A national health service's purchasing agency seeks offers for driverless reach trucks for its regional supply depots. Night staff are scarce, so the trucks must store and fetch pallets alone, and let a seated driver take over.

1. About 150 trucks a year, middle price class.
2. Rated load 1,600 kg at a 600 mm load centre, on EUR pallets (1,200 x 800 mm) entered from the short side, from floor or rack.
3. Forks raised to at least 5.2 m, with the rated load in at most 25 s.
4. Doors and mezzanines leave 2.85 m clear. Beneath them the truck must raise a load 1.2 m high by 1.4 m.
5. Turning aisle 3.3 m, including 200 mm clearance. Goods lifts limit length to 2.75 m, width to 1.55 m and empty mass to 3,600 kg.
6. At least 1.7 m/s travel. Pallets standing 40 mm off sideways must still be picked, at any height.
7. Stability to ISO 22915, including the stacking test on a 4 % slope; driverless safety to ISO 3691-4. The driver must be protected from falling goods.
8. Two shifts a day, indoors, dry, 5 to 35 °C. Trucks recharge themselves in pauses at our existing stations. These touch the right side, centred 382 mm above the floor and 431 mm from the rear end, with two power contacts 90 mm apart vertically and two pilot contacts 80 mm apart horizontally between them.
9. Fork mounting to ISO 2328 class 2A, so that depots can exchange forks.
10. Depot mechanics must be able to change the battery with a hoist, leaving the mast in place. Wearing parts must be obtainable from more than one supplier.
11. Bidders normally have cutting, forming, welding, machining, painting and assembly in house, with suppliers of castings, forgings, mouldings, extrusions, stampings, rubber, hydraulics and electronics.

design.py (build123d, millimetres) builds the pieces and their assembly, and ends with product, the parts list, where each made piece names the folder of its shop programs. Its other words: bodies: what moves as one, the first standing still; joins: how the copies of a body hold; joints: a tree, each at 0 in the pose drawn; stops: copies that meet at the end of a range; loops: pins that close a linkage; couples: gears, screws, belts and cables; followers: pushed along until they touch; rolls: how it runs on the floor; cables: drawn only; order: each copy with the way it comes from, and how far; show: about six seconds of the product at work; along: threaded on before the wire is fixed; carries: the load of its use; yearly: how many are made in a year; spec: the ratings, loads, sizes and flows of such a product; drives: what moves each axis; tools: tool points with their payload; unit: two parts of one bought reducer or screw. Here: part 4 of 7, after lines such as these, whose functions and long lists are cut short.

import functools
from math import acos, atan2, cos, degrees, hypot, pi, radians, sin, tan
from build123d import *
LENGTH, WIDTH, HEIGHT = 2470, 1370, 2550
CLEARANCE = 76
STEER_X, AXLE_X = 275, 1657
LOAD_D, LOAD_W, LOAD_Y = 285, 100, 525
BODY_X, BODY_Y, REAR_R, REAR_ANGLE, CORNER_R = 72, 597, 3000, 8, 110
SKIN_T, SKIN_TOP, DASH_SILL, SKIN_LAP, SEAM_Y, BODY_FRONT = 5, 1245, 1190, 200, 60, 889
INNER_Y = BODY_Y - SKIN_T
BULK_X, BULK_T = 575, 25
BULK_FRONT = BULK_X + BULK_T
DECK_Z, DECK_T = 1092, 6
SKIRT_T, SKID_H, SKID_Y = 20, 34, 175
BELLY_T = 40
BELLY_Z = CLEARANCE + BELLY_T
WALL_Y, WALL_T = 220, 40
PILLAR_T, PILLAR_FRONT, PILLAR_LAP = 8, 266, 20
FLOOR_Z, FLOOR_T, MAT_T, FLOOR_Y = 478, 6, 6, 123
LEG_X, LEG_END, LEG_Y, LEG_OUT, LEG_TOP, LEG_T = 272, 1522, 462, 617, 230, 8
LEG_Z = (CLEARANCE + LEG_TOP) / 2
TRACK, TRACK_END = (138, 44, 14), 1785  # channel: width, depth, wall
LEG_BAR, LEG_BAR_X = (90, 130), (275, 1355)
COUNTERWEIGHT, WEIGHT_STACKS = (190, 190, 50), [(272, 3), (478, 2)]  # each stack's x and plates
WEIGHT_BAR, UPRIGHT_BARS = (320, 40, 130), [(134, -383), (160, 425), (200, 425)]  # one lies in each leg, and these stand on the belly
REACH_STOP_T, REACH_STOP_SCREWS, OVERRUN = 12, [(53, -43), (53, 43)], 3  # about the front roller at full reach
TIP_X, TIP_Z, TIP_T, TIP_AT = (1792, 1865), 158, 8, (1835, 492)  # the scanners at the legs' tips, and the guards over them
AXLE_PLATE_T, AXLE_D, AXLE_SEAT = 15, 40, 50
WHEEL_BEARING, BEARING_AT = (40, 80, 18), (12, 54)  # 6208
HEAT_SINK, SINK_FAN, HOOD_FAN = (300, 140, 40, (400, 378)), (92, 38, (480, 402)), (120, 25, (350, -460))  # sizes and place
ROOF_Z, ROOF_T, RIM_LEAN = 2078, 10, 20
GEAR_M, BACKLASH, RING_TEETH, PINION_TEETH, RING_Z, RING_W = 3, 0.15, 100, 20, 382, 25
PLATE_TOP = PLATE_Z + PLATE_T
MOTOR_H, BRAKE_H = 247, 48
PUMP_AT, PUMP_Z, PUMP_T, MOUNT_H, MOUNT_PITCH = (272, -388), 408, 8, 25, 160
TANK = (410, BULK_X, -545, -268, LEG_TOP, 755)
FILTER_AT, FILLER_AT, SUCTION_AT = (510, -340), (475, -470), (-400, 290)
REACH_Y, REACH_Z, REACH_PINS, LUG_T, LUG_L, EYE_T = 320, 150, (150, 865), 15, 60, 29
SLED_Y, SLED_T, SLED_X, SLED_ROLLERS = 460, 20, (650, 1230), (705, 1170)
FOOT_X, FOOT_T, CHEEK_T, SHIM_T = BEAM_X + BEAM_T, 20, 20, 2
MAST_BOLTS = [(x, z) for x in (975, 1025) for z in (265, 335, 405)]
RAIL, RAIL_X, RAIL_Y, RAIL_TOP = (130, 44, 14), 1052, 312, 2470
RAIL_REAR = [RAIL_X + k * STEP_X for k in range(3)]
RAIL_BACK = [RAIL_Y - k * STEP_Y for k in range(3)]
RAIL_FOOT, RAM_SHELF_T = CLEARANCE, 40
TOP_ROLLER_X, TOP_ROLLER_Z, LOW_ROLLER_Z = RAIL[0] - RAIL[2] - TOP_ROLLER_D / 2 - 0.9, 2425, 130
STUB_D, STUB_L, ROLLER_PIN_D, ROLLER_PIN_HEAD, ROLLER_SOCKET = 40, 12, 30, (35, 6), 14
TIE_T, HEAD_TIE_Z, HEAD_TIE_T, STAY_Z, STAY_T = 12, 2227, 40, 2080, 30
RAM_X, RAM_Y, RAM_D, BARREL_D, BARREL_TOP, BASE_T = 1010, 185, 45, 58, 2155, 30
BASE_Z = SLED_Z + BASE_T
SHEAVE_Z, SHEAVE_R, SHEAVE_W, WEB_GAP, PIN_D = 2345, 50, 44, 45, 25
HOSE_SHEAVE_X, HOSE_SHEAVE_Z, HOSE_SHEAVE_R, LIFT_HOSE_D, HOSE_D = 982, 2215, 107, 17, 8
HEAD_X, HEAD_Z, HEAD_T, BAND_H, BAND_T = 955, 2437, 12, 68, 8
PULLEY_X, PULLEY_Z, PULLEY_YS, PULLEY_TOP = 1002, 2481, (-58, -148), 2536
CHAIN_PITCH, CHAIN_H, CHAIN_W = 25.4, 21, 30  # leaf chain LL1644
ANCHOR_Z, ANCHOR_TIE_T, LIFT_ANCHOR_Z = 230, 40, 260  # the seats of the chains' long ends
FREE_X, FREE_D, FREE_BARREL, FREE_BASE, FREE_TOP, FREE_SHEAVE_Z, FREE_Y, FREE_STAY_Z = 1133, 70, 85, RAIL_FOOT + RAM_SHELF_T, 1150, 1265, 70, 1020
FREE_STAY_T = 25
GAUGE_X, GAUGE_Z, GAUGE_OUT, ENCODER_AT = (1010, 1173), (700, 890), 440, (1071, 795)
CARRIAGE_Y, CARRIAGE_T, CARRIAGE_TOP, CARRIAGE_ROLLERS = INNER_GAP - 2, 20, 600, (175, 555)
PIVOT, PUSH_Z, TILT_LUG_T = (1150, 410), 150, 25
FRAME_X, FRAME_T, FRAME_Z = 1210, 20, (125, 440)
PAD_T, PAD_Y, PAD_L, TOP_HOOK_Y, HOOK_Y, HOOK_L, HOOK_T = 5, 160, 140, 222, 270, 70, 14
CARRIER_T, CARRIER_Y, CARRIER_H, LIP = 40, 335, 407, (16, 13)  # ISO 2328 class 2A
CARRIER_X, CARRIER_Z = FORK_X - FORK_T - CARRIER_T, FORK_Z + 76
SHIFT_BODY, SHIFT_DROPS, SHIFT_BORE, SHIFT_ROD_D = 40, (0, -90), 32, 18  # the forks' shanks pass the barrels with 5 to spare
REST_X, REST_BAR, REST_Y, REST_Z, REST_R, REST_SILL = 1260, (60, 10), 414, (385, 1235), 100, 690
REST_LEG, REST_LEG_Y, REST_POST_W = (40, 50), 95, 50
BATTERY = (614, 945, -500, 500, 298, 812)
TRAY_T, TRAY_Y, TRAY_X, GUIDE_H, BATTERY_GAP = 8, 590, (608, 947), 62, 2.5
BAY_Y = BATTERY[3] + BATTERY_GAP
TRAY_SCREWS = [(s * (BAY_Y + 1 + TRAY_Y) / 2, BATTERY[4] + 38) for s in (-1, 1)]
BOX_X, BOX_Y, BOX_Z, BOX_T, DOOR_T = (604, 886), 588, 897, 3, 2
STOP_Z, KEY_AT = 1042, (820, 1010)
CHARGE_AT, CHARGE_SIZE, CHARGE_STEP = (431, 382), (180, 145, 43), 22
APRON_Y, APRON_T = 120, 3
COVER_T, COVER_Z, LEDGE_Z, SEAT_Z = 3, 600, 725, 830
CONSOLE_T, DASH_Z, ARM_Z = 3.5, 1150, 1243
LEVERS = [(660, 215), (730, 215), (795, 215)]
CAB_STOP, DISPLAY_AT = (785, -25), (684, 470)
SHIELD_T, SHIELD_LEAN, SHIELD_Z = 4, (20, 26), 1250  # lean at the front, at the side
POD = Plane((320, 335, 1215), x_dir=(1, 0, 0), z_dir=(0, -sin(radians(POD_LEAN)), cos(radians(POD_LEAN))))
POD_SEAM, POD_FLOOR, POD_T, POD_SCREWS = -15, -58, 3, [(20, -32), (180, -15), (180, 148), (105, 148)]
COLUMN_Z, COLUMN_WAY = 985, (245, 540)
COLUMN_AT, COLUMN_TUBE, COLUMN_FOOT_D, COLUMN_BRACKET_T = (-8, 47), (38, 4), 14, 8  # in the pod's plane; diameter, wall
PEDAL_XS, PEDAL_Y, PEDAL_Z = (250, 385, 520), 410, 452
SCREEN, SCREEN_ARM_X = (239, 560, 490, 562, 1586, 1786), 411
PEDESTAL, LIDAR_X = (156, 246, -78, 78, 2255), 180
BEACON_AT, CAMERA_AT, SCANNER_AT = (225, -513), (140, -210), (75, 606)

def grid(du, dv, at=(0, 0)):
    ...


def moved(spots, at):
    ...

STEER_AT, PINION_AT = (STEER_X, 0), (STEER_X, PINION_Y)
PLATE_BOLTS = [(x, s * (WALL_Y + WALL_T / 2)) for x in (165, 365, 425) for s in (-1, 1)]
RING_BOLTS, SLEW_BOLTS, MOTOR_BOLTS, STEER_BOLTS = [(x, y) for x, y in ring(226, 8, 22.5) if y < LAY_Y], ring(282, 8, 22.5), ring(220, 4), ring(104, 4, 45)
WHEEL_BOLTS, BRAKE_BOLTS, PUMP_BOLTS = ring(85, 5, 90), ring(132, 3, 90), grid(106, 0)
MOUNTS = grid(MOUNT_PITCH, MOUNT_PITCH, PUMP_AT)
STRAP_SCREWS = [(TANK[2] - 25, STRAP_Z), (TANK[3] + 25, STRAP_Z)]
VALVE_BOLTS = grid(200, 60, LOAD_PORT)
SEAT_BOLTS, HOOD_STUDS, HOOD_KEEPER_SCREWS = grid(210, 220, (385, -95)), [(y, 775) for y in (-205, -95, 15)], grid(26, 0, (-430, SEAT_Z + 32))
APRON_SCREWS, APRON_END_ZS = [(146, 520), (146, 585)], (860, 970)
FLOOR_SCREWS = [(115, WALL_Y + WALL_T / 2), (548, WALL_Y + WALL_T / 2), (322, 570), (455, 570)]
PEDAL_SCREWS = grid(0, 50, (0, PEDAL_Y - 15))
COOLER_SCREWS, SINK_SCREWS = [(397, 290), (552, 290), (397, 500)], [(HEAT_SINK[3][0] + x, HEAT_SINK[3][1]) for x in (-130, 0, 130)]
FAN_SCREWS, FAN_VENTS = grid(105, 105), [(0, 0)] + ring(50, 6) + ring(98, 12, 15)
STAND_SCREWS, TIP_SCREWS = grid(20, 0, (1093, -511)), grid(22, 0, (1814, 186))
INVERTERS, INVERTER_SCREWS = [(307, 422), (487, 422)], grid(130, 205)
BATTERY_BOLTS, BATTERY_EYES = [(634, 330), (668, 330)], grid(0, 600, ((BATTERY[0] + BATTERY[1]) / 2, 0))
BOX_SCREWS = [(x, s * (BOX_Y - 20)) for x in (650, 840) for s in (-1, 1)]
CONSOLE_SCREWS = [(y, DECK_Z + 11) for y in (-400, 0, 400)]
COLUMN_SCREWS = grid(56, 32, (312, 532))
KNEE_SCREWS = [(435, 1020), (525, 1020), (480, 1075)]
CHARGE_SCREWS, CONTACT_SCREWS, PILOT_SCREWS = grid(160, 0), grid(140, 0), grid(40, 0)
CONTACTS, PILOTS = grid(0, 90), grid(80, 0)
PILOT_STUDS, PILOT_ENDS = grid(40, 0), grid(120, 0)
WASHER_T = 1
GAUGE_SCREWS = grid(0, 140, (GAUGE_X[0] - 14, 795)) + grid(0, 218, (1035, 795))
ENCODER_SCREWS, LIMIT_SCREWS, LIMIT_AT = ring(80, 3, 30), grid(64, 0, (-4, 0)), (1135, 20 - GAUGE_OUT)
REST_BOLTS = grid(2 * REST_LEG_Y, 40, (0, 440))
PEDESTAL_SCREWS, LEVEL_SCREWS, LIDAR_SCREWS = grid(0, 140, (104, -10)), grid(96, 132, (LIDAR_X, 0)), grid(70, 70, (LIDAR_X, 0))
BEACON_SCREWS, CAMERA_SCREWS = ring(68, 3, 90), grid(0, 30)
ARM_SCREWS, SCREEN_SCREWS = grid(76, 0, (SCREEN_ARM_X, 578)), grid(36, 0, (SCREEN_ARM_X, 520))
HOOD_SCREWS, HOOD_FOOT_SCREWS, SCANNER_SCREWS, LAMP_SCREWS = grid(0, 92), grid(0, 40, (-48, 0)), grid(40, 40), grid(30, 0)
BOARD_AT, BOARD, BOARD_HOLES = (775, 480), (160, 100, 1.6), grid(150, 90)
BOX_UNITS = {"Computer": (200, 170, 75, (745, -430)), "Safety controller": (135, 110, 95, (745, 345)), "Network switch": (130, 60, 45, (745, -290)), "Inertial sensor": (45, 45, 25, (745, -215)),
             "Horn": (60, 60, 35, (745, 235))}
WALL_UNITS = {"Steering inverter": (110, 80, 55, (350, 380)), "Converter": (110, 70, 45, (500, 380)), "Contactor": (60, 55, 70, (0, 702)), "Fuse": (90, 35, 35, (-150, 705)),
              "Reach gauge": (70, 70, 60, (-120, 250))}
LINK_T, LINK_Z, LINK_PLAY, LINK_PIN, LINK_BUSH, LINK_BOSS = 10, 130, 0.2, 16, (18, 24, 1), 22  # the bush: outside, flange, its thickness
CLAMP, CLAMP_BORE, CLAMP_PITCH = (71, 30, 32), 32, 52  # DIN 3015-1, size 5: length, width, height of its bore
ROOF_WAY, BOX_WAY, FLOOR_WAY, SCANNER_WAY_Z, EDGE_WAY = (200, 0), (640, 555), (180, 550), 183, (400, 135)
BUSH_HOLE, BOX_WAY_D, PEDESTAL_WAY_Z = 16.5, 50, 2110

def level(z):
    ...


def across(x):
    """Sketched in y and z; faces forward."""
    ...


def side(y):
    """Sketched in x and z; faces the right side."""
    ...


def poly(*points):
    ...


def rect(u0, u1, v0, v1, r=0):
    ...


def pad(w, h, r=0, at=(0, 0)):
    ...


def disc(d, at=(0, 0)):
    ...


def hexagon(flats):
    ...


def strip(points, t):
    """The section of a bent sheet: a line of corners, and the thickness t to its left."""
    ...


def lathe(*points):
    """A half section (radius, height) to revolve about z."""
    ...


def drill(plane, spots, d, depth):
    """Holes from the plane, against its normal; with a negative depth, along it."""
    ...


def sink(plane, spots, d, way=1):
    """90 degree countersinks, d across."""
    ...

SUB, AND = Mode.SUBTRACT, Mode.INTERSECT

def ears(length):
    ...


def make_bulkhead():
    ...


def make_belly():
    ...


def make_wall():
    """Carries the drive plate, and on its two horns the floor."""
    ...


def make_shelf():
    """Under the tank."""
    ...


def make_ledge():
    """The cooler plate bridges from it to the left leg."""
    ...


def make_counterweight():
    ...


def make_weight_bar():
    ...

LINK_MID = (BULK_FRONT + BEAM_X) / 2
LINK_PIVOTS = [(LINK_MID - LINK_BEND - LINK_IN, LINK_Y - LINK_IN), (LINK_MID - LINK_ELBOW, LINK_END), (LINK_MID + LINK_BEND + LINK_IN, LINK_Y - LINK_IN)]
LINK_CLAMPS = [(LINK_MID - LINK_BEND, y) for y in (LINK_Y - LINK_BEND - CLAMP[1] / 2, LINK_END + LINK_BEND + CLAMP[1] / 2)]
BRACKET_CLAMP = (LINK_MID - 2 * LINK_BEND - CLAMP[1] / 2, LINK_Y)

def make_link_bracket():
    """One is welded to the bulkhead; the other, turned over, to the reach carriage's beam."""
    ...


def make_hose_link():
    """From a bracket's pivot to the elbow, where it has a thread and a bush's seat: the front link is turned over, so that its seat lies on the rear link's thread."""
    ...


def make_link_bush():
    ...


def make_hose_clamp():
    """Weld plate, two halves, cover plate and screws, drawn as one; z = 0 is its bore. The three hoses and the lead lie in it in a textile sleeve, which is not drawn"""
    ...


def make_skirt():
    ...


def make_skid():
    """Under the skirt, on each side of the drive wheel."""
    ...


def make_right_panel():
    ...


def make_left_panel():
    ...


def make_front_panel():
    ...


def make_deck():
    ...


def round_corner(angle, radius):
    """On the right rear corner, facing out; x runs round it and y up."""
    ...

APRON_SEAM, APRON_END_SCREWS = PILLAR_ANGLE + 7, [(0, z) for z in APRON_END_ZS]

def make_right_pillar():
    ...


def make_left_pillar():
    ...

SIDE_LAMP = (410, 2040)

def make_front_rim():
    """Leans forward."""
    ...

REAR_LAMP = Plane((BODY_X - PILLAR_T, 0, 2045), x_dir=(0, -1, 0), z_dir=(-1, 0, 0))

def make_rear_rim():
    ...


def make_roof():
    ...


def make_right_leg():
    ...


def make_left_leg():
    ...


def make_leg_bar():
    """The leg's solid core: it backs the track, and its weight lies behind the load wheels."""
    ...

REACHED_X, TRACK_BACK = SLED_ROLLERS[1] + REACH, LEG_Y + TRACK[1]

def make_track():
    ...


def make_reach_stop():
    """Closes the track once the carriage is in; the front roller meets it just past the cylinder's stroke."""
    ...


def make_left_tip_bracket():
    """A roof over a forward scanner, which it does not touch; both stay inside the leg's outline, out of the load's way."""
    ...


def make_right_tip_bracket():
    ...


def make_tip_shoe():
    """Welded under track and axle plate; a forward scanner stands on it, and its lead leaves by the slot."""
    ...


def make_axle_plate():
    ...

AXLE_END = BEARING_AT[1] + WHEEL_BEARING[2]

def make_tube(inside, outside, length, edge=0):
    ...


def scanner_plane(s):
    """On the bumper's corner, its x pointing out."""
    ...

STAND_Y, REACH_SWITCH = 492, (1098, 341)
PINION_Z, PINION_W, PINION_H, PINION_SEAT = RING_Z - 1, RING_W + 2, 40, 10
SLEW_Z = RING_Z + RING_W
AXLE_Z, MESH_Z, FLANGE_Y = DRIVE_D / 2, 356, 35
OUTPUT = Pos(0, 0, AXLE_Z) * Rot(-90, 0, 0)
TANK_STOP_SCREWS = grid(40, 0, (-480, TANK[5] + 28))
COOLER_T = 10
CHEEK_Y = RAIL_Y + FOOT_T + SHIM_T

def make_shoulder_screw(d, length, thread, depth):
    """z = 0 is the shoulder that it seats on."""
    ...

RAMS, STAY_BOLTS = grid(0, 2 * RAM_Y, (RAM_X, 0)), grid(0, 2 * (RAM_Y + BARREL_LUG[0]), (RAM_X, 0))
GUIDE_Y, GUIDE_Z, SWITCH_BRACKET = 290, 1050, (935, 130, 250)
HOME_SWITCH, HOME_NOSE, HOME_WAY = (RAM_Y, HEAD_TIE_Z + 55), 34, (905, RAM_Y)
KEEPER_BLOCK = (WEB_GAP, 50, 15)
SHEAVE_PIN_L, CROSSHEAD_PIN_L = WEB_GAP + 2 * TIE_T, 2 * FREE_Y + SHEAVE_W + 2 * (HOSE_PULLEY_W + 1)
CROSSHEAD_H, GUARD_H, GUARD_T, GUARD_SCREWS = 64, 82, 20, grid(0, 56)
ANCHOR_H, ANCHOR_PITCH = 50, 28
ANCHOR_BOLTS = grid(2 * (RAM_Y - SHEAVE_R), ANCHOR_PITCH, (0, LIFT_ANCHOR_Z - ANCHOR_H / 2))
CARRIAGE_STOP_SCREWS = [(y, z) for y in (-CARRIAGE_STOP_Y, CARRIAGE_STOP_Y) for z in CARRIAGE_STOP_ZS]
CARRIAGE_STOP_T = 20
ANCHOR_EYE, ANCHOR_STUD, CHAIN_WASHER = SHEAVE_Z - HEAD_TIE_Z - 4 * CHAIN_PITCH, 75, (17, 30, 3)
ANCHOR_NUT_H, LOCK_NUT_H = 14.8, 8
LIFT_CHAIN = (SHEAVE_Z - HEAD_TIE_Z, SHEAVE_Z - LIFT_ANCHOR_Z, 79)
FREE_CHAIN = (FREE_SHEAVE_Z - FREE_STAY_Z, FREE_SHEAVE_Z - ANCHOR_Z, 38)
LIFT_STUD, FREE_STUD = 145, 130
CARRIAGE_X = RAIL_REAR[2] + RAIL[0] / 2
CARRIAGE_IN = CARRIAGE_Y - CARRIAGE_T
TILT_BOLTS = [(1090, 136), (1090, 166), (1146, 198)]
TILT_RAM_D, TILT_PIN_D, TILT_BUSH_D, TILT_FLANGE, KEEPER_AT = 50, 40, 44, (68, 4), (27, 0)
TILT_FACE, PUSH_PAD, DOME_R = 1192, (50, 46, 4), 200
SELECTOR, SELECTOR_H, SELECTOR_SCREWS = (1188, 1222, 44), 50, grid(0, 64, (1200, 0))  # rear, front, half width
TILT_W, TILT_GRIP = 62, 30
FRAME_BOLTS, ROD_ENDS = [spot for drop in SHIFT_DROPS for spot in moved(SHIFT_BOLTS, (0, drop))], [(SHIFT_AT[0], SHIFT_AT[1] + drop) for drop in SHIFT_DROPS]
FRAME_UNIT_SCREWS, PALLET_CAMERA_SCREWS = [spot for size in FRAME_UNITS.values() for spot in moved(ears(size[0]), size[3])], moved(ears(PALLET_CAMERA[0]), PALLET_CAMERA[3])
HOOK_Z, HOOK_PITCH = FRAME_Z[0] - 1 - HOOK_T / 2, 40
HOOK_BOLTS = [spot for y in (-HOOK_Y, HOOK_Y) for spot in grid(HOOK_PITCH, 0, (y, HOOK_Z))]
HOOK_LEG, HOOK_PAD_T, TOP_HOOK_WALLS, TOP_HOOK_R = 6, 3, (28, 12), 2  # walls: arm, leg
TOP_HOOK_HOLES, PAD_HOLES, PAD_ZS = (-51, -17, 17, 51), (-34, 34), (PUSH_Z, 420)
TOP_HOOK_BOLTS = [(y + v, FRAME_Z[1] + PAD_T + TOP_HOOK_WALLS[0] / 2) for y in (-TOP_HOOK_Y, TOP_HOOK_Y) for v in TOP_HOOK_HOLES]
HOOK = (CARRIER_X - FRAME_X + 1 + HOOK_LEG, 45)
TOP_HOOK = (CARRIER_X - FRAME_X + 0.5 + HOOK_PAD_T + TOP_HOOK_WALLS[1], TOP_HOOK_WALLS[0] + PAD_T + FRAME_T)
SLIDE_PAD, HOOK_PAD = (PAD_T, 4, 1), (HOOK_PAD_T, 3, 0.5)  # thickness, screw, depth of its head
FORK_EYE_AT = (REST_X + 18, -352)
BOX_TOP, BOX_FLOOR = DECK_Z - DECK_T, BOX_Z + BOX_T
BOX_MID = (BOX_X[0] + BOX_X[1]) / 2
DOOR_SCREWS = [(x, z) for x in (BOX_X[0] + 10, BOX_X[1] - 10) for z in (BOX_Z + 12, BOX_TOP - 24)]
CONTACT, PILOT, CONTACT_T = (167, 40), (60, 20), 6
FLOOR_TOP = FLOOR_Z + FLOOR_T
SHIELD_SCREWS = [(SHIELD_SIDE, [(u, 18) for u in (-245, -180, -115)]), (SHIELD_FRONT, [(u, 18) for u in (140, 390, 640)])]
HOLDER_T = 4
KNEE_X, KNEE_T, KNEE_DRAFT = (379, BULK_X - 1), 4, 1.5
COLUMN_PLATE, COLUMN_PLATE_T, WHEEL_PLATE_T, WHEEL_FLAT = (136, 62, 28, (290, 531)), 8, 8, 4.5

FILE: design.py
# ---------------------------------------------------------------- Sensors, lamps, screen
def make_cable_bush():
    with BuildPart() as p:
        revolve(lathe((4, -2), (11, -2, 1), (11, 0), (BUSH_HOLE / 2 + 0.02, 0), (BUSH_HOLE / 2 + 0.02, 7), (BUSH_HOLE / 2 - 0.5, 8), (4, 8)))
    return p.part


def make_junction():
    length, width, height = JUNCTION
    with BuildPart() as p:
        extrude(pad(length, width, 4), height)
        extrude([level(height) * disc(12, at) for at in grid(length / 2, 0)], 8)
        drill(level(0), JUNCTION_SCREWS, 5, -12)
    return p.part


def make_pedestal():
    x0, x1, y0, y1, z = PEDESTAL
    with BuildPart() as p:
        extrude(level(ROOF_Z + 5) * strip([(x1, y1), (x0, y1, 6), (x0, y0, 6), (x1, y0)], 3), z - ROOF_Z - 5)
        drill(across(x0), TILT_BRACKET_SCREWS, 5.5, -3)
        drill(across(x0), [(0, PEDESTAL_WAY_Z)], BUSH_HOLE, -3)
        drill(side(y0), [(x0 + 18, z - down) for down in (20, 40, 135, 155)], 4.5, 3)
    return p.part


TILT_BRACKET_SCREWS = grid(62, 0, (0, 2215))


JUNCTION = (70, 45, 30)
JUNCTION_AT, JUNCTION_SCREWS = (0, 2200), grid(50, 0)


def make_pedestal_back():
    x0, x1, y0, y1, z = PEDESTAL
    with BuildPart() as p:
        extrude(across(x1) * rect(y0 + 3, y1 - 3, ROOF_Z + 5, z), -3)
        drill(across(x1), moved(JUNCTION_SCREWS, JUNCTION_AT), 5.5, 3)
    return p.part


def make_pedestal_foot():
    x0, x1, y0, y1, _ = PEDESTAL
    with BuildPart() as p:
        extrude(level(ROOF_Z) * rect(90, x1 + 6, y0 - 20, y1 + 6, 6), 5)
        drill(level(ROOF_Z), PEDESTAL_SCREWS, 9, -5)
        extrude(level(ROOF_Z) * rect(x0 + 16, x1 - 8, -42, 42, 6), 5, mode=SUB)
    return p.part


def make_pedestal_top():
    x0, x1, y0, y1, z = PEDESTAL
    with BuildPart() as p:
        extrude(level(z) * rect(118, x1 + 2, y0 - 4, y1 + 4, 4), 6)
        drill(level(z), LEVEL_SCREWS, 6, -6)
        drill(level(z), [(LIDAR_X + 10, 0)], 30, -6)
    return p.part


LEVEL_Z, LEVEL_T, LEVEL_SIZE = PEDESTAL[4] + 6, 12, (120, 156)
TRIM_SCREWS = [(across(LIDAR_X - LEVEL_SIZE[0] / 2).reverse(), grid(40, 0, (0, -LEVEL_Z - LEVEL_T / 2))), (side(-LEVEL_SIZE[1] / 2), grid(40, 0, (LIDAR_X, LEVEL_Z + LEVEL_T / 2)))]


def make_level_plate():
    with BuildPart() as p:
        extrude(level(LEVEL_Z) * pad(*LEVEL_SIZE, 14, (LIDAR_X, 0)), LEVEL_T)
        drill(level(LEVEL_Z), LEVEL_SCREWS, 6.6, -LEVEL_T)
        drill(level(LEVEL_Z), LIDAR_SCREWS, 5.5, -LEVEL_T)
        sink(level(LEVEL_Z), LIDAR_SCREWS, 11.2, -1)
        drill(level(LEVEL_Z), [(LIDAR_X + 10, 0)], 30, -LEVEL_T)
        for plane, spots in TRIM_SCREWS:
            drill(plane, spots, 5, 14)
    return p.part


def make_lidar():
    z = LEVEL_Z + LEVEL_T
    with BuildPart() as p:
        extrude(level(z) * pad(102, 102, 10, (LIDAR_X, 0)), 55)
        extrude(across(LIDAR_X - 51) * pad(72, 38, 5, (0, z + 26)), 2, mode=SUB)
        extrude([across(LIDAR_X - 49) * disc(5, at) for at in grid(60, 26, (0, z + 26))], -1)
        extrude(level(z + 49) * (pad(104, 104, 0, (LIDAR_X, 0)) - pad(100, 100, 9, (LIDAR_X, 0))), 1, mode=SUB)
        drill(level(z), LIDAR_SCREWS, 5, -12)
    return p.part


def make_lidar_head():
    with BuildPart() as p:
        revolve(lathe((0, 0), (36, 0), (36, 8), (45, 38), (48, 38), (48, 49, 3), (33, 50), (32, 49.4), (0, 49.4)))
    return p.part


def make_scanner():
    with BuildPart() as p:
        extrude(pad(50, 50, 3), 35)
        extrude([level(35) * disc(5, at) for at in SCANNER_SCREWS], 1)
        drill(level(0), SCANNER_SCREWS, 3, -9)
    return p.part


def make_scanner_head():
    with BuildPart() as p:
        revolve(lathe((0, 35), (23, 35), (20, 70, 3), (0, 70)))
    return p.part


HOOD_FOOT_T = 5


def make_scanner_foot():
    with BuildPart() as p:
        extrude(pad(24, 108, 4) + pad(68, 68, 2), HOOD_FOOT_T)
        drill(level(0), HOOD_SCREWS, 5.5, -HOOD_FOOT_T)
        drill(level(0), SCANNER_SCREWS, 3.4, -HOOD_FOOT_T)
        sink(level(0), SCANNER_SCREWS, 6.72, -1)
    return p.part


def make_scanner_hood():
    with BuildPart() as p:
        extrude(side(33) * strip([(-58, 0), (-34, 0, 4), (-34, 82, 2), (33, 82)], 2), 66)
        drill(level(0), HOOD_FOOT_SCREWS, 4.5, -2)
        drill(across(-34), [(0, 22)], 14, 2)
    return p.part


def make_scanner_fence():
    with BuildPart() as p:
        extrude(level(HOOD_FOOT_T) * strip([(-31, -33), (33, -33, 4), (33, 33, 4), (-31, 33)], 2), 33)
        extrude(across(33) * pad(30, 12, 3, (0, HOOD_FOOT_T + 11)), -2, mode=SUB)
    return p.part


TILT_EYE = Plane((120, 0, 2148), x_dir=(cos(radians(40)), 0, sin(radians(40))), z_dir=(-sin(radians(40)), 0, cos(radians(40))))


def make_tilt_bracket():
    """Leans the upper scanner back over the bumper."""
    x, tip = PEDESTAL[0] - 3, TILT_EYE.from_local_coords((-30, 0, 0))
    knee = TILT_EYE.from_local_coords(((x - TILT_EYE.origin.X) / cos(radians(40)), 0, 0))
    with BuildPart() as p:
        extrude(side(40) * strip([(x, 2230), (x, knee.Z, 3), (tip.X, tip.Z)], 3), 80)
        drill(across(x), TILT_BRACKET_SCREWS, 5.5, -3)
        drill(TILT_EYE, SCANNER_SCREWS, 3.4, 3)
        drill(TILT_EYE, [(-8, 0)], 16.5, 3)
    return p.part


def make_camera():
    with BuildPart() as p:
        extrude(across(-18) * strip([(-34, 38), (-34, 0, 4), (34, 0, 4), (34, 38)], 2), 36)
        extrude(side(32.5) * poly((-24, 24), (24, 24), (24, 62), (-32, 66), (-32, 63), (-24, 62)), 65)
        extrude(across(-24) * pad(54, 30, 2, (0, 43)), 2, mode=SUB)
        extrude(pad(30, 50), 8)
        extrude([side(36) * disc(7, (0, z)) for z in (32, 42, 52)], 72)
        drill(level(0), CAMERA_SCREWS, 5, -8)
    return p.part


def make_beacon():
    with BuildPart() as p:
        revolve(lathe((0, 0), (40, 0), (40, 4), (24, 4), (24, 20), (26, 20), (26, 26), (24, 26), (24, 32), (26, 32), (26, 46), (0, 46)))
        drill(level(0), BEACON_SCREWS, 4.5, -4)
    return p.part


def make_beacon_lens():
    with BuildPart() as p:
        revolve(lathe((0, 46), (26, 46), (26, 68), (24.5, 68), (24.5, 86, 5), (0, 86)))
    return p.part


LAMP_FACE = Plane((0, -34, 42), x_dir=(1, 0, 0), z_dir=(0, -sin(radians(50)), cos(radians(50))))


def make_lamp():
    """z points out of the rim and y up; it throws a red line on the floor."""
    with BuildPart() as p:
        extrude(side(14) * strip([(-32, 36), (-32, 0, 4), (32, 0, 4), (32, 36)], 2), 28)
        loft([LAMP_FACE.offset(h) * pad(w, d, 12) for h, w, d in ((0, 61, 52), (-26, 61, 52), (-42, 46, 34))], ruled=True)
        extrude(pad(50, 28), 8)
        extrude(across(-35) * disc(12, (0, 26)), 70)
        drill(level(0), LAMP_SCREWS, 5, -8)
    return p.part


def make_lamp_lens():
    with BuildPart() as p:
        extrude(LAMP_FACE * pad(52, 43, 10), 2)
    return p.part


def make_screen():
    x0, x1, y0, y1, z0, z1 = SCREEN
    with BuildPart() as p:
        extrude(side(y1) * rect(x0, x1, z0, z1, 5), y1 - y0)
        extrude(side(y0) * pad(242, 168, 6, SCREEN_GLASS), 3)
        extrude([side(y0) * disc(30, (x1 - 32, z)) for z in (z0 + 52, z0 + 102)], 18)
        extrude(side(y0 - 3) * pad(216, 138, 3, SCREEN_GLASS), -2, mode=SUB)
        add(forward(SCREEN_ARM_X - 33, SCREEN_SCREWS[0][1], z1 + 16) * Solid.revolve(lathe((0, 0), (18, 0), (18, -33, 15), (0, -33)), 360, Axis.Z))  # the cap of its mount
        extrude(level(z1) * disc(6, (SCREEN_ARM_X - 52, SCREEN_SCREWS[0][1])), 38)
        drill(level(z1), SCREEN_SCREWS, 8, 16)
    return p.part


SCREEN_GLASS = (SCREEN[0] + 145, SCREEN[4] + 96)


ARM_T = 8


def make_screen_arm():
    top, low = ROOF_Z - ROOF_T, SCREEN[5]
    with BuildPart() as p:
        extrude(across(SCREEN_ARM_X - 50) * strip([(INNER_Y - 2, top), (545, top, 23), (545, low + ARM_T, 15), (505, low + ARM_T)], ARM_T), 100)
        extrude([side(WIDTH) * rect(x, x + 40, low - 10, top - 40, 8) for x in (SCREEN_ARM_X - 72, SCREEN_ARM_X + 32)], WIDTH, mode=SUB)
        drill(level(top), ARM_SCREWS, 8, ARM_T)
        drill(level(low), SCREEN_SCREWS, 9, -ARM_T)
    return p.part


# ---------------------------------------------------------------- Standard fasteners
HEX_FLATS = {4: 7, 5: 8, 8: 13, 10: 16, 12: 18, 14: 21, 16: 24, 22: 27}
KEYS = {3: 2.5, 4: 3, 5: 4, 6: 5, 8: 6, 10: 8, 12: 10, 16: 14}


@functools.cache
def make_screw(name):
    kind, size = name.split()[-2:]
    d, length = map(float, size.lstrip("M").split("x"))
    r = d / 2
    with BuildPart() as p:
        tip = [(0, -length), (r - 0.4, -length), (r, 0.4 - length)]
        if kind == "ISO4017":
            revolve(lathe(*tip, (r, 0), (0, 0)))
            extrude(hexagon(HEX_FLATS[d]), 0.63 * d)
        elif kind == "ISO4762":
            head = {3: 5.5, 4: 7, 5: 8.5, 6: 10, 8: 13, 10: 16, 12: 18, 16: 24}[d] / 2
            revolve(lathe(*tip, (r, 0), (head, 0), (head, 0.9 * d), (head - 0.1 * d, d), (0, d)))
            extrude(level(d) * hexagon(KEYS[d]), -0.55 * d, mode=SUB)
        elif kind == "ISO7380":
            head = {3: 5.7, 4: 7.6, 5: 9.5, 6: 10.5, 8: 14}[d] / 2
            revolve(lathe(*tip, (r, 0), (head, 0), (head, 0.1 * d), (0.7 * head, 0.42 * d), (0.4 * head, 0.55 * d), (0, 0.55 * d)))
            extrude(level(0.55 * d) * hexagon(0.6 * d), -0.35 * d, mode=SUB)
        elif kind == "TAPPING":
            revolve(lathe((0, -length), (0.4, -length), (r, 0.8 * d - length), (r, 0), (0.95 * d, 0), (0.95 * d, 0.45 * d), (0.6 * d, 0.8 * d), (0, 0.8 * d)))
        else:
            head = 1.12 * d
            revolve(lathe(*tip, (r, r - head), (head, 0), (0, 0)))
            extrude(hexagon(0.62 * d) if kind == "ISO10642" else pad(0.25 * d, 3 * d), -0.35 * d if kind == "ISO10642" else -0.2 * d, mode=SUB)
    return p.part


def make_nut(d, height):
    with BuildPart() as p:
        extrude(hexagon(HEX_FLATS[d]), height)
        drill(level(height), [(0, 0)], d, height)
    return p.part


# ---------------------------------------------------------------- Places
SIDES = (-1, 1)  # right, left
FLIP = Rot(180, 0, 0)


def on(plane, spots, flip=False):
    return [Location(plane) * Pos(*at) * (FLIP if flip else Pos()) for at in spots]


def turned_over(z):
    """The same plate on the other side of the truck."""
    return Pos(0, 0, z) * FLIP * Pos(0, 0, -z)


def outward(s, x, y, z):
    """z points to the side s; x stays forward."""
    return Pos(x, s * y, z) * Rot(-90 * s, 0, 0)


def forward(x, y, z):
    return Location(across(x)) * Pos(y, z)


def wheel_place(s):
    return outward(s, AXLE_X, LOAD_Y, LOAD_D / 2)


def rail_place(stage, s):
    return Pos(RAIL_REAR[stage] + RAIL[0] / 2, s * RAIL_BACK[stage], RAIL_FOOT) * Rot(0, 0, 90 + 90 * s)


def stop_place(s):
    return outward(s, BOX_MID, BOX_Y + DOOR_T, STOP_Z)


STEER, PINION, HUB = Pos(STEER_X, 0, 0), Pos(*PINION_AT, 0), Pos(STEER_X, 0, 0) * OUTPUT
PINION_TURN = Rot(0, 0, 180 / PINION_TEETH)
MOTOR, PUMP_MOTOR, PUMP_H = Pos(STEER_X, 0, PLATE_TOP), Pos(*PUMP_AT, PUMP_Z + MOUNT_H), 275
BRAKE, STEER_MOTOR = MOTOR * Pos(0, 0, MOTOR_H), PINION * Pos(0, 0, PLATE_TOP)
TANK_PORTS = [Pos(*FILTER_AT, TANK[5]), Pos(*FILLER_AT, TANK[5]), forward(TANK[0], *SUCTION_AT) * FLIP]
WEIGHTS = [Pos(x, 2 - LEG_Y + COUNTERWEIGHT[1] / 2, BELLY_Z + k * COUNTERWEIGHT[2]) for x, plates in WEIGHT_STACKS for k in range(plates)]
WEIGHT_BARS = ([Pos(LEG_BAR_X[0] + WEIGHT_BAR[0] / 2, s * (TRACK_BACK - WEIGHT_BAR[1] / 2), CLEARANCE + LEG_T + WEIGHT_BAR[2] / 2) for s in SIDES]
               + [Location(Plane((*at, BELLY_Z + WEIGHT_BAR[0] / 2), x_dir=(0, 0, 1), z_dir=(0, 1, 0))) for at in UPRIGHT_BARS])
EYE_Z = REACH_Z - EYE_T / 2 - 0.25
REACH_RAM = Location(Plane((REACH_PINS[0], REACH_Y, REACH_Z), x_dir=(0, 0, 1), z_dir=(1, 0, 0)))
LUG_PLACES = [Pos(REACH_PINS[0], REACH_Y) * Rot(0, 0, -90), Pos(REACH_PINS[1], REACH_Y)]
LINK_STEP = LINK_T + LINK_BUSH[2]
LINK_OVER = Pos(LINK_MID, 0, LINK_T / 2) * Rot(0, 180, 0) * Pos(-LINK_MID, 0, -LINK_T / 2)
LINK_PLACES = [Pos(0, 0, LINK_Z - LINK_T + k * LINK_STEP) * turn for k, turn in ((0, Pos()), (1, Pos()), (2, LINK_OVER), (1, LINK_OVER))]  # bracket, links, bracket
LINK_SEATS = [Pos(*at, LINK_Z + k * LINK_STEP) for at, k in zip(LINK_PIVOTS, (0, 1, 1))]
CLAMPS = [Pos(LINK_MID + s * (LINK_MID - x), y, LINK_Z + k * LINK_STEP + CLAMP[2]) * Rot(0, 0, turn) for s, k, (x, y), turn in (  # each one's y points along the hoses
    (-1, 0, BRACKET_CLAMP, -90), (-1, 1, LINK_CLAMPS[0], 180), (-1, 1, LINK_CLAMPS[1], 180), (1, 2, LINK_CLAMPS[1], 0), (1, 2, LINK_CLAMPS[0], 0), (1, 1, BRACKET_CLAMP, -90))]
REACH_ROLLERS = [outward(s, x, SLED_Y, LEG_Z) for s in SIDES for x in SLED_ROLLERS]
LOW_ROLLERS = [outward(s, RAIL_REAR[k - 1] + RAIL[0] / 2, RAIL_BACK[k], LOW_ROLLER_Z) for k in (1, 2) for s in SIDES]
HEAD_ROLLERS, TOP_ROLLERS = [[outward(s, RAIL_REAR[k] + TOP_ROLLER_X, RAIL_BACK[k] - RAIL[2], TOP_ROLLER_Z) * FLIP for s in SIDES] for k in (0, 1)]
ROLLER_PINS = [place * Pos(0, 0, -RAIL[2]) * FLIP for place in HEAD_ROLLERS]
REACH_STOPS = [outward(s, REACHED_X, TRACK_BACK - TRACK[2], LEG_Z) * FLIP for s in SIDES]

FORK_ROLLERS = [outward(s, CARRIAGE_X, CARRIAGE_Y, z) for s in SIDES for z in CARRIAGE_ROLLERS]
SHEAVES = [forward(RAM_X, s * RAM_Y, SHEAVE_Z) for s in SIDES] + [Location(side(s * FREE_Y)) * Pos(FREE_X, FREE_SHEAVE_Z) for s in SIDES]
SHEAVE_PINS = [place * Pos(0, 0, SHEAVE_PIN_L / 2) for place in SHEAVES[:2]]
CROSSHEAD = Location(side(-CROSSHEAD_PIN_L / 2)) * Pos(FREE_X, FREE_SHEAVE_Z)
HOSE_PULLEYS = [outward(s, FREE_X, FREE_Y + SHEAVE_W / 2 + 0.5, FREE_SHEAVE_Z) for s in SIDES]
HOSE_AXLE, GUARD = forward(HOSE_SHEAVE_X, 0, HOSE_SHEAVE_Z), Pos(FREE_X, 0, FREE_SHEAVE_Z)
KEEPER_BLOCKS = on(level(HEAD_Z - HEAD_T - KEEPER_BLOCK[2]), RAMS) + [Pos(HOSE_SHEAVE_X + KEEPER_BLOCK[0] / 2, 0, HOSE_SHEAVE_Z + HOSE_SHEAVE_R + 3)]
PIN_ENDS = [place * Pos(0, 0, -SHEAVE_PIN_L) * FLIP for place in SHEAVE_PINS] + [CROSSHEAD * Pos(0, 0, -CROSSHEAD_PIN_L) * FLIP]
PULLEYS = [forward(PULLEY_X + 5, y, PULLEY_Z) for y in PULLEY_YS]
LIFT_CHAINS = [Location(Plane((RAM_X, s * RAM_Y, SHEAVE_Z), x_dir=(0, -s, 0), z_dir=(-s, 0, 0))) for s in SIDES]
# Place; down to the short and the long end's seat; the long leg's links; the thickness of each seat; the long end's stud
CHAINS = [(place, *LIFT_CHAIN, HEAD_TIE_T, ANCHOR_H, LIFT_STUD) for place in LIFT_CHAINS] + [(place, *FREE_CHAIN, FREE_STAY_T, ANCHOR_TIE_T, FREE_STUD) for place in SHEAVES[2:]]
PACKING = on(side(BATTERY[2]), BATTERY_BOLTS) + on(side(BAY_Y), BATTERY_BOLTS) + on(level(STAY_Z), STAY_BOLTS)  # washers that pack the battery, and the lift cylinders' lugs
CHAIN_ANCHORS = [place * Pos(-SHEAVE_R, -short) for place, short, *_ in CHAINS]
LONG_ANCHORS = [place * Pos(SHEAVE_R, -links * CHAIN_PITCH - ANCHOR_EYE) for place, _, _, links, *_ in CHAINS]
CHAIN_WASHERS = [place * Pos(SHEAVE_R, -long - seat) * Rot(90, 0, 0) for place, _, long, _, _, seat, _ in CHAINS]
CHAIN_NUTS = [place * Pos(-SHEAVE_R, -short - seat) * Rot(90, 0, 0) for place, short, _, _, seat, *_ in CHAINS] + [place * Pos(0, 0, CHAIN_WASHER[2]) for place in CHAIN_WASHERS]
ANCHOR_NUTS = CHAIN_NUTS + [Pos(RAM_X, GUIDE_Y, HEAD_TIE_Z), Pos(RAM_X, GUIDE_Y, GUIDE_Z - TIE_T) * FLIP]
LOCK_NUTS = [place * Pos(0, 0, ANCHOR_NUT_H) for place in CHAIN_NUTS] + [place * Pos(SHEAVE_R, -long) * Rot(-90, 0, 0) for place, _, long, *_ in CHAINS]  # under each nut; over each long end's seat
TILT_PINS = [outward(s, PIVOT[0], CARRIAGE_IN - 0.5 - TILT_LUG_T, PIVOT[1]) * FLIP for s in SIDES]
PUSH_POINTS = [forward(FRAME_X - PUSH_PAD[2], s * (CARRIAGE_IN - TILT_W / 2), PUSH_Z + 1) for s in SIDES]
TILT_LUGS = [Location(side(y)) * Pos(*PIVOT) for y in (TILT_LUG_T + 0.5 - CARRIAGE_IN, CARRIAGE_IN - 0.5)]
HOOKS = [Pos(CARRIER_X - HOOK[0], s * HOOK_Y, HOOK_Z - HOOK_T / 2) * Rot(90, 0, 0) for s in SIDES]
TOP_HOOKS = [Pos(CARRIER_X - TOP_HOOK[0], s * TOP_HOOK_Y, FRAME_Z[1] + PAD_T + TOP_HOOK_WALLS[0]) * Rot(-90, 0, 0) for s in SIDES]
SLIDE_PADS = [Pos(FRAME_X + FRAME_T / 2, s * TOP_HOOK_Y, FRAME_Z[1]) for s in SIDES] + [forward(CARRIER_X - PAD_T, s * PAD_Y, z) * Rot(0, 0, 90) for z in PAD_ZS for s in SIDES]
HOOK_PADS = [forward(FRAME_X - 0.5, s * TOP_HOOK_Y, FRAME_Z[1] - FRAME_T / 2) * FLIP * Rot(0, 0, 90) for s in SIDES]
SHIFT_RAMS = [Pos(0, 0, drop) for drop in SHIFT_DROPS]
SWITCH_PLACES = [Location(side(-STAND_Y)) * Pos(*REACH_SWITCH), forward(SWITCH_BRACKET[0], *HOME_SWITCH) * FLIP]
STUDS = on(across(BULK_X), HOOD_STUDS, True)
CHARGE = Location(side(-BODY_Y)) * Pos(*CHARGE_AT)
CONTACT_Z = CHARGE_SIZE[2] + 1
CHARGE_TERMINALS, PILOT_TERMINALS = [[CHARGE * place for place in on(level(CONTACT_Z - CONTACT_T), spots, True)] for spots in (CONTACTS, PILOT_STUDS)]
STOPS = [stop_place(s) for s in SIDES]
CAB_STOP_AT = Pos(*CAB_STOP, ARM_Z)
KEY = outward(1, KEY_AT[0], BOX_Y + DOOR_T, KEY_AT[1])
PEDALS = [Pos(x, PEDAL_Y, PEDAL_Z) for x in PEDAL_XS]
LEVER_AT = on(level(DASH_Z), LEVERS)
DISPLAY = Pos(*DISPLAY_AT, DASH_Z)
SCANNERS = [Location(scanner_plane(s)) for s in SIDES]
TIP_EYES = [Pos(TIP_AT[0], s * TIP_AT[1], CLEARANCE + LEG_T) for s in SIDES]
EYES = [place * Pos(0, 0, HOOD_FOOT_T) for place in SCANNERS] + [Location(TILT_EYE)] + TIP_EYES
LAMPS = [Location(REAR_LAMP)] + [Location(Plane((SIDE_LAMP[0], s * (BODY_Y + PILLAR_T), SIDE_LAMP[1]), x_dir=(-s, 0, 0), z_dir=(0, s, 0))) for s in SIDES]
CABLE_BUSHES = [Pos(*FLOOR_WAY, FLOOR_Z), forward(PEDESTAL[0], 0, PEDESTAL_WAY_Z), Pos(*COLUMN_WAY, COLUMN_Z + POD_T + COLUMN_PLATE_T) * FLIP]
BOARD_Z = BOX_Z + 10
PANEL_NUTS = ([place * Pos(0, 0, -DOOR_T) * FLIP for place in STOPS] + [place * Pos(0, 0, -CONSOLE_T) * FLIP for place in (CAB_STOP_AT, *LEVER_AT, DISPLAY)]
              + [KEY * Pos(0, 0, -DOOR_T) * FLIP])

SCREWS = {  # name: standard, places
    "Axle bolt": ("ISO4017 M16x30", [wheel_place(s) * Pos(0, 0, AXLE_END + 3) for s in SIDES]),
    "Ring bolt": ("ISO4762 M10x55", on(level(SLEW_Z + 15), moved(RING_BOLTS, STEER_AT))),
    "Slew bolt": ("ISO4762 M10x45", on(level(PLATE_TOP), moved(SLEW_BOLTS, STEER_AT))),
    "Wheel bolt": ("ISO4017 M14x35", [HUB * place for place in on(level(FLANGE_Y - 15), WHEEL_BOLTS, True)]),
    "Motor bolt": ("ISO4762 M10x35", on(level(PLATE_TOP + 14), moved(MOTOR_BOLTS, STEER_AT))),
    "Brake screw": ("ISO4762 M6x60", [BRAKE * place for place in on(level(BRAKE_H), BRAKE_BOLTS)]),
    "Steering motor bolt": ("ISO4762 M8x30", on(level(PLATE_TOP + 12), moved(STEER_BOLTS, PINION_AT))),
    "Pinion bolt": ("ISO4017 M10x25", on(level(PINION_Z + PINION_SEAT - 2.5), [PINION_AT], True)),
    "Plate bolt": ("ISO4017 M12x45", on(level(PLATE_TOP), PLATE_BOLTS)),
    "Pump bolt": ("ISO4762 M10x30", [PUMP_MOTOR * place for place in on(level(-24), PUMP_BOLTS, True)]),
    "Mount screw": ("ISO4762 M8x25", on(level(PUMP_Z + MOUNT_H + 14), MOUNTS) + on(across(TRAY_X[0]), TRAY_SCREWS)),
    "Strap screw": ("ISO4762 M8x14", on(across(BULK_X - 3), STRAP_SCREWS + TANK_STOP_SCREWS, True)),
    "Valve bolt": ("ISO4762 M8x80", on(across(BULK_X - 70), VALVE_BOLTS, True)),
    "Cooler screw": ("ISO4762 M8x18", on(level(LEG_TOP + COOLER_T), COOLER_SCREWS)),
    "Sink screw": ("ISO10642 M5x20", on(level(LEG_TOP + COOLER_T), SINK_SCREWS)),
    "Fan screw": ("ISO7380 M4x12", on(level(SEAT_Z), moved(FAN_SCREWS, HOOD_FAN[2]))),
    "Inverter screw": ("ISO4762 M6x18", on(level(LEG_TOP + COOLER_T + 10), [spot for at in INVERTERS for spot in moved(INVERTER_SCREWS, at)])),
    "Wall unit screw": ("ISO4762 M5x12", [place for name, size in WALL_UNITS.items() for place in
                                          (on(across(BULK_FRONT + 3), moved(ears(size[0]), size[3])) if name == "Reach gauge" else on(across(BULK_X - 3), moved(ears(size[0]), size[3]), True))]),
    "Box unit screw": ("ISO4762 M5x12", on(level(BOX_FLOOR + 3), [spot for size in BOX_UNITS.values() for spot in moved(ears(size[0]), size[3])])),
    "Board screw": ("ISO7380 M3x6", on(level(BOARD_Z + BOARD[2]), moved(BOARD_HOLES, BOARD_AT))),
    "Box screw": ("ISO7380 M5x14", on(level(DECK_Z), BOX_SCREWS)),
    "Door screw": ("ISO7380 M4x6", on(side(-BOX_Y - DOOR_T), DOOR_SCREWS) + on(side(BOX_Y + DOOR_T), DOOR_SCREWS, True)),
    "Battery bolt": ("ISO4017 M12x30", on(side(-BAY_Y - TRAY_T), BATTERY_BOLTS) + on(side(BAY_Y + TRAY_T), BATTERY_BOLTS, True)),
    "Stand screw": ("ISO7380 M6x12", on(level(LEG_TOP + 3), STAND_SCREWS)),
    "Reach stop screw": ("ISO4762 M10x25", [at * place for at in REACH_STOPS for place in on(level(REACH_STOP_T), REACH_STOP_SCREWS)]),
    "Roller pin screw": ("ISO4762 M12x45", [place * Pos(0, 0, ROLLER_PIN_HEAD[1]) for place in ROLLER_PINS]),
    "Carriage stop screw": ("ISO4762 M10x30", on(across(RAIL_REAR[2] + TIE_T + CARRIAGE_STOP_T), CARRIAGE_STOP_SCREWS)),
    "Guard screw": ("ISO4762 M8x60", [GUARD * place for place in on(level(GUARD_H), GUARD_SCREWS)]),
    "Mast bolt": ("ISO4017 M16x40", on(side(-CHEEK_Y - CHEEK_T), MAST_BOLTS) + on(side(CHEEK_Y + CHEEK_T), MAST_BOLTS, True)),
    "Ram bolt": ("ISO4017 M12x50", on(level(BASE_Z - BASE_T), RAMS, True) + on(level(STAY_Z - STAY_T), STAY_BOLTS, True)),
    "Free ram bolt": ("ISO10642 M12x60", on(level(RAIL_FOOT), [(FREE_X, 0)], True)),
    "Pin bolt": ("ISO4017 M10x20", [place * Pos(0, 0, 2.5) for place in PIN_ENDS]),
    "Anchor screw": ("ISO10642 M12x35", on(across(RAIL_REAR[2] + TIE_T), ANCHOR_BOLTS)),
    "Gauge screw": ("ISO4762 M6x10", on(side(-RAIL_Y - 10), GAUGE_SCREWS)),
    "Encoder screw": ("ISO7380 M4x12", on(side(-GAUGE_OUT - 6), moved(ENCODER_SCREWS, ENCODER_AT))),
    "Limit switch screw": ("ISO7380 M4x10", on(level(GAUGE_Z[1] + 3), moved(LIMIT_SCREWS, LIMIT_AT))),
    "Tilt bolt": ("ISO4762 M12x45", on(side(TILT_GRIP - CARRIAGE_IN), TILT_BOLTS, True) + on(side(CARRIAGE_IN - TILT_GRIP), TILT_BOLTS)),
    "Keeper screw": ("ISO7380 M6x16", [place * Pos(*KEEPER_AT, TILT_FLANGE[1]) for place in TILT_PINS]),
    "Selector screw": ("ISO4762 M6x60", on(level(ANCHOR_Z + SELECTOR_H), SELECTOR_SCREWS)),
    "Hook screw": ("ISO10642 M8x55", on(across(CARRIER_X + CARRIER_T), HOOK_BOLTS)),
    "Top hook screw": ("ISO10642 M12x60", on(across(CARRIER_X + CARRIER_T), TOP_HOOK_BOLTS)),
    "Slide pad screw": ("ISO10642 M4x12", [at * Pos(0, v, SLIDE_PAD[2]) * FLIP for at in SLIDE_PADS for v in PAD_HOLES]),
    "Hook pad screw": ("ISO10642 M3x10", [at * Pos(0, v, HOOK_PAD[2]) * FLIP for at in HOOK_PADS for v in PAD_HOLES]),
    "Frame unit screw": ("ISO4762 M5x12", on(across(FRAME_X + FRAME_T + 3), FRAME_UNIT_SCREWS)),
    "Pallet camera screw": ("ISO4762 M5x12", on(across(CARRIER_X + CARRIER_T + 3), PALLET_CAMERA_SCREWS)),
    "Shift screw": ("ISO4762 M8x25", on(across(FRAME_X + FRAME_T + 10), FRAME_BOLTS)),
    "Shift rod bolt": ("ISO4017 M12x50", on(side(-CARRIER_Y), ROD_ENDS)),
    "Backrest bolt": ("ISO10642 M12x70", on(across(CARRIER_X + CARRIER_T + REST_LEG[0]), REST_BOLTS)),
    "Fork eye screw": ("ISO4762 M5x16", on(level(REST_SILL + REST_BAR[1]), moved(CAMERA_SCREWS, FORK_EYE_AT))),
    "Floor screw": ("ISO10642 M6x16", on(level(FLOOR_TOP), FLOOR_SCREWS)),
    "Pedal screw": ("ISO10642 M6x14", on(level(FLOOR_TOP), [spot for x in PEDAL_XS for spot in moved(PEDAL_SCREWS, (x, 0))])),
    "Apron screw": ("ISO7380 M6x12", on(across(BULK_X - APRON_T), APRON_SCREWS, True)),
    "Apron end screw": ("ISO7380 M5x10", on(round_corner(APRON_SEAM, CORNER_R - APRON_T - 0.11), APRON_END_SCREWS, True)),
    "Seat bolt": ("ISO4017 M8x30", on(level(SEAT_Z - COVER_T - 10), SEAT_BOLTS, True)),
    "Hood keeper screw": ("ISO4762 M8x20", on(across(BULK_X - 5), HOOD_KEEPER_SCREWS, True)),
    "Console screw": ("ISO7380 M4x16", on(across(BODY_FRONT), CONSOLE_SCREWS)),
    "Shield screw": ("ISO7380 M3x8", [place for plane, spots in SHIELD_SCREWS for place in on(plane.offset(SHIELD_T), spots)]),
    "Knee screw": ("ISO7380 M5x10", on(side(INNER_Y - KNEE_T - WASHER_T), KNEE_SCREWS)),
    "Column screw": ("ISO4762 M8x22", on(level(COLUMN_Z - HOLDER_T - COLUMN_BRACKET_T), COLUMN_SCREWS, True)),
    "Pod screw": ("TAPPING 4.2x13", on(POD.offset(POD_SEAM - POD_T), POD_SCREWS, True)),
    "Charge screw": ("ISO4762 M5x40", [CHARGE * place for place in on(level(CHARGE_SIZE[2] - 8), CHARGE_SCREWS)]),
    "Contact screw": ("brass countersunk M6x25", [CHARGE * place for at in CONTACTS for place in on(level(CONTACT_Z), moved(CONTACT_SCREWS, at))]),
    "Pilot screw": ("ISO10642 M4x16", [CHARGE * place for place in on(level(CONTACT_Z), PILOT_ENDS)]),
    "Contact stud": ("brass countersunk M8x70", [CHARGE * place for place in on(level(CONTACT_Z), CONTACTS)]),
    "Pilot stud": ("brass countersunk M4x65", [CHARGE * place for place in on(level(CONTACT_Z), PILOT_STUDS)]),
    "Tip scanner screw": ("ISO10642 M3x16", [at * place for at in TIP_EYES for place in on(level(-LEG_T), SCANNER_SCREWS, True)]),
    "Tip bracket screw": ("ISO7380 M8x22", on(side(TIP_T - TRACK_BACK), TIP_SCREWS, True) + on(side(TRACK_BACK - TIP_T), TIP_SCREWS)),
    "Scanner screw": ("ISO10642 M3x12", [at * place for at in SCANNERS for place in on(level(0), SCANNER_SCREWS, True)]),
    "Scanner foot screw": ("ISO7380 M5x12", [at * place for at in SCANNERS for place in on(level(HOOD_FOOT_T), HOOD_SCREWS)]),
    "Scanner hood screw": ("ISO7380 M4x10", [at * place for at in SCANNERS for place in on(level(2), HOOD_FOOT_SCREWS)]),
    "Upper scanner screw": ("ISO4762 M3x10", on(TILT_EYE.offset(-3), SCANNER_SCREWS, True)),
    "Bracket screw": ("ISO4762 M5x12", on(across(PEDESTAL[0] - 3), TILT_BRACKET_SCREWS, True)),
    "Junction screw": ("ISO7380 M5x12", on(across(PEDESTAL[1]), moved(JUNCTION_SCREWS, JUNCTION_AT))),
    "Pedestal bolt": ("ISO4017 M8x16", on(level(ROOF_Z + 5), PEDESTAL_SCREWS)),
    "Level screw": ("ISO4762 M6x18", on(level(LEVEL_Z + LEVEL_T), LEVEL_SCREWS)),
    "Lidar screw": ("ISO10642 M5x20", on(level(LEVEL_Z), LIDAR_SCREWS, True)),
    "Trim screw": ("ISO4762 M5x10", [place for plane, spots in TRIM_SCREWS for place in on(plane, spots)]),
    "Camera screw": ("ISO4762 M5x16", on(level(ROOF_Z - ROOF_T), moved(CAMERA_SCREWS, CAMERA_AT), True)),
    "Beacon screw": ("ISO7380 M4x12", on(level(ROOF_Z + 4), moved(BEACON_SCREWS, BEACON_AT))),
    "Lamp screw": ("ISO4762 M5x14", [at * place for at in LAMPS for place in on(level(-PILLAR_T - 0.04), LAMP_SCREWS, True)]),
    "Arm screw": ("ISO4762 M8x18", on(level(ROOF_Z), ARM_SCREWS)),
    "Screen screw": ("ISO4762 M8x20", on(level(SCREEN[5] + ARM_T), SCREEN_SCREWS)),
}
SHEET_NUTS = [place * Pos(0, 0, -grip) * FLIP for name, grip in (("Box screw", DECK_T + BOX_T), ("Box unit screw", 3 + BOX_T), ("Bracket screw", 6)) for place in SCREWS[name][1]]


def copies(part, places):
    return [place * part for place in places]


def washers(screw, bore, d):
    return copies(make_tube(bore, d, WASHER_T), [place * Pos(0, 0, -WASHER_T) for place in SCREWS[screw][1]])


def screws(name):
    return copies(make_screw(SCREWS[name][0]), SCREWS[name][1])


if __name__ == "__main__":
    bore, outside, width = WHEEL_BEARING
    WHEELS = [wheel_place(s) for s in SIDES]
    BEARINGS = [place * Pos(0, 0, z) for place in WHEELS for z in BEARING_AT]
    assembly = Compound(children=[
        make_bulkhead(),  # Bulkhead-1
        *copies(make_belly(), [turned_over(CLEARANCE + BELLY_T / 2), Pos()]),  # Belly plate
        *copies(make_wall(), [Pos(0, s * (WALL_Y + WALL_T / 2)) for s in SIDES]),  # Wall
        make_shelf(),  # Shelf-1
        make_ledge(),  # Ledge-1
        *copies(make_counterweight(), WEIGHTS),  # Counterweight
        *copies(make_weight_bar(), WEIGHT_BARS),  # Weight bar
        *copies(make_link_bracket(), LINK_PLACES[::3]),  # Link bracket
        *copies(make_hose_link(), LINK_PLACES[1:3]),  # Hose link
        *copies(make_link_bush(), LINK_SEATS),  # Link bush

        *copies(make_shoulder_screw(LINK_PIN, LINK_STEP + LINK_PLAY, 12, LINK_T), LINK_SEATS),  # Link screw
        *copies(make_hose_clamp(), CLAMPS),  # Hose clamp
        make_skirt(),  # Skirt-1
        *copies(make_skid(), [turned_over(CLEARANCE + SKID_H / 2), Pos()]),  # Skid
        make_right_panel(),  # Right panel-1
        make_left_panel(),  # Left panel-1
        make_front_panel(),  # Front panel-1
        make_deck(),  # Deck-1
        make_right_pillar(),  # Right pillar-1
        make_left_pillar(),  # Left pillar-1
        make_front_rim(),  # Front rim-1
        make_rear_rim(),  # Rear rim-1
        make_roof(),  # Roof-1
        make_right_leg(),  # Right leg-1
        make_left_leg(),  # Left leg-1
        *copies(make_leg_bar(), [Pos(0, s * (TRACK_BACK + LEG_BAR[0] / 2), CLEARANCE + LEG_T + LEG_BAR[1] / 2) for s in SIDES]),  # Leg bar
        *copies(make_track(), [forward(BULK_FRONT, s * (LEG_Y + TRACK[1]), LEG_Z) * Rot(0, 0, 90 * s) for s in SIDES]),  # Track
        *copies(make_reach_stop(), REACH_STOPS),  # Reach stop
        *copies(make_tip_shoe(), [Pos(0, s * TIP_AT[1], CLEARANCE) for s in SIDES]),  # Tip shoe
        make_right_tip_bracket(),  # Right tip bracket-1
        make_left_tip_bracket(),  # Left tip bracket-1
        *copies(make_axle_plate(), [Pos(0, s * (LEG_Y + TRACK[1] + AXLE_PLATE_T / 2) + AXLE_PLATE_T / 2) for s in SIDES]),  # Axle plate
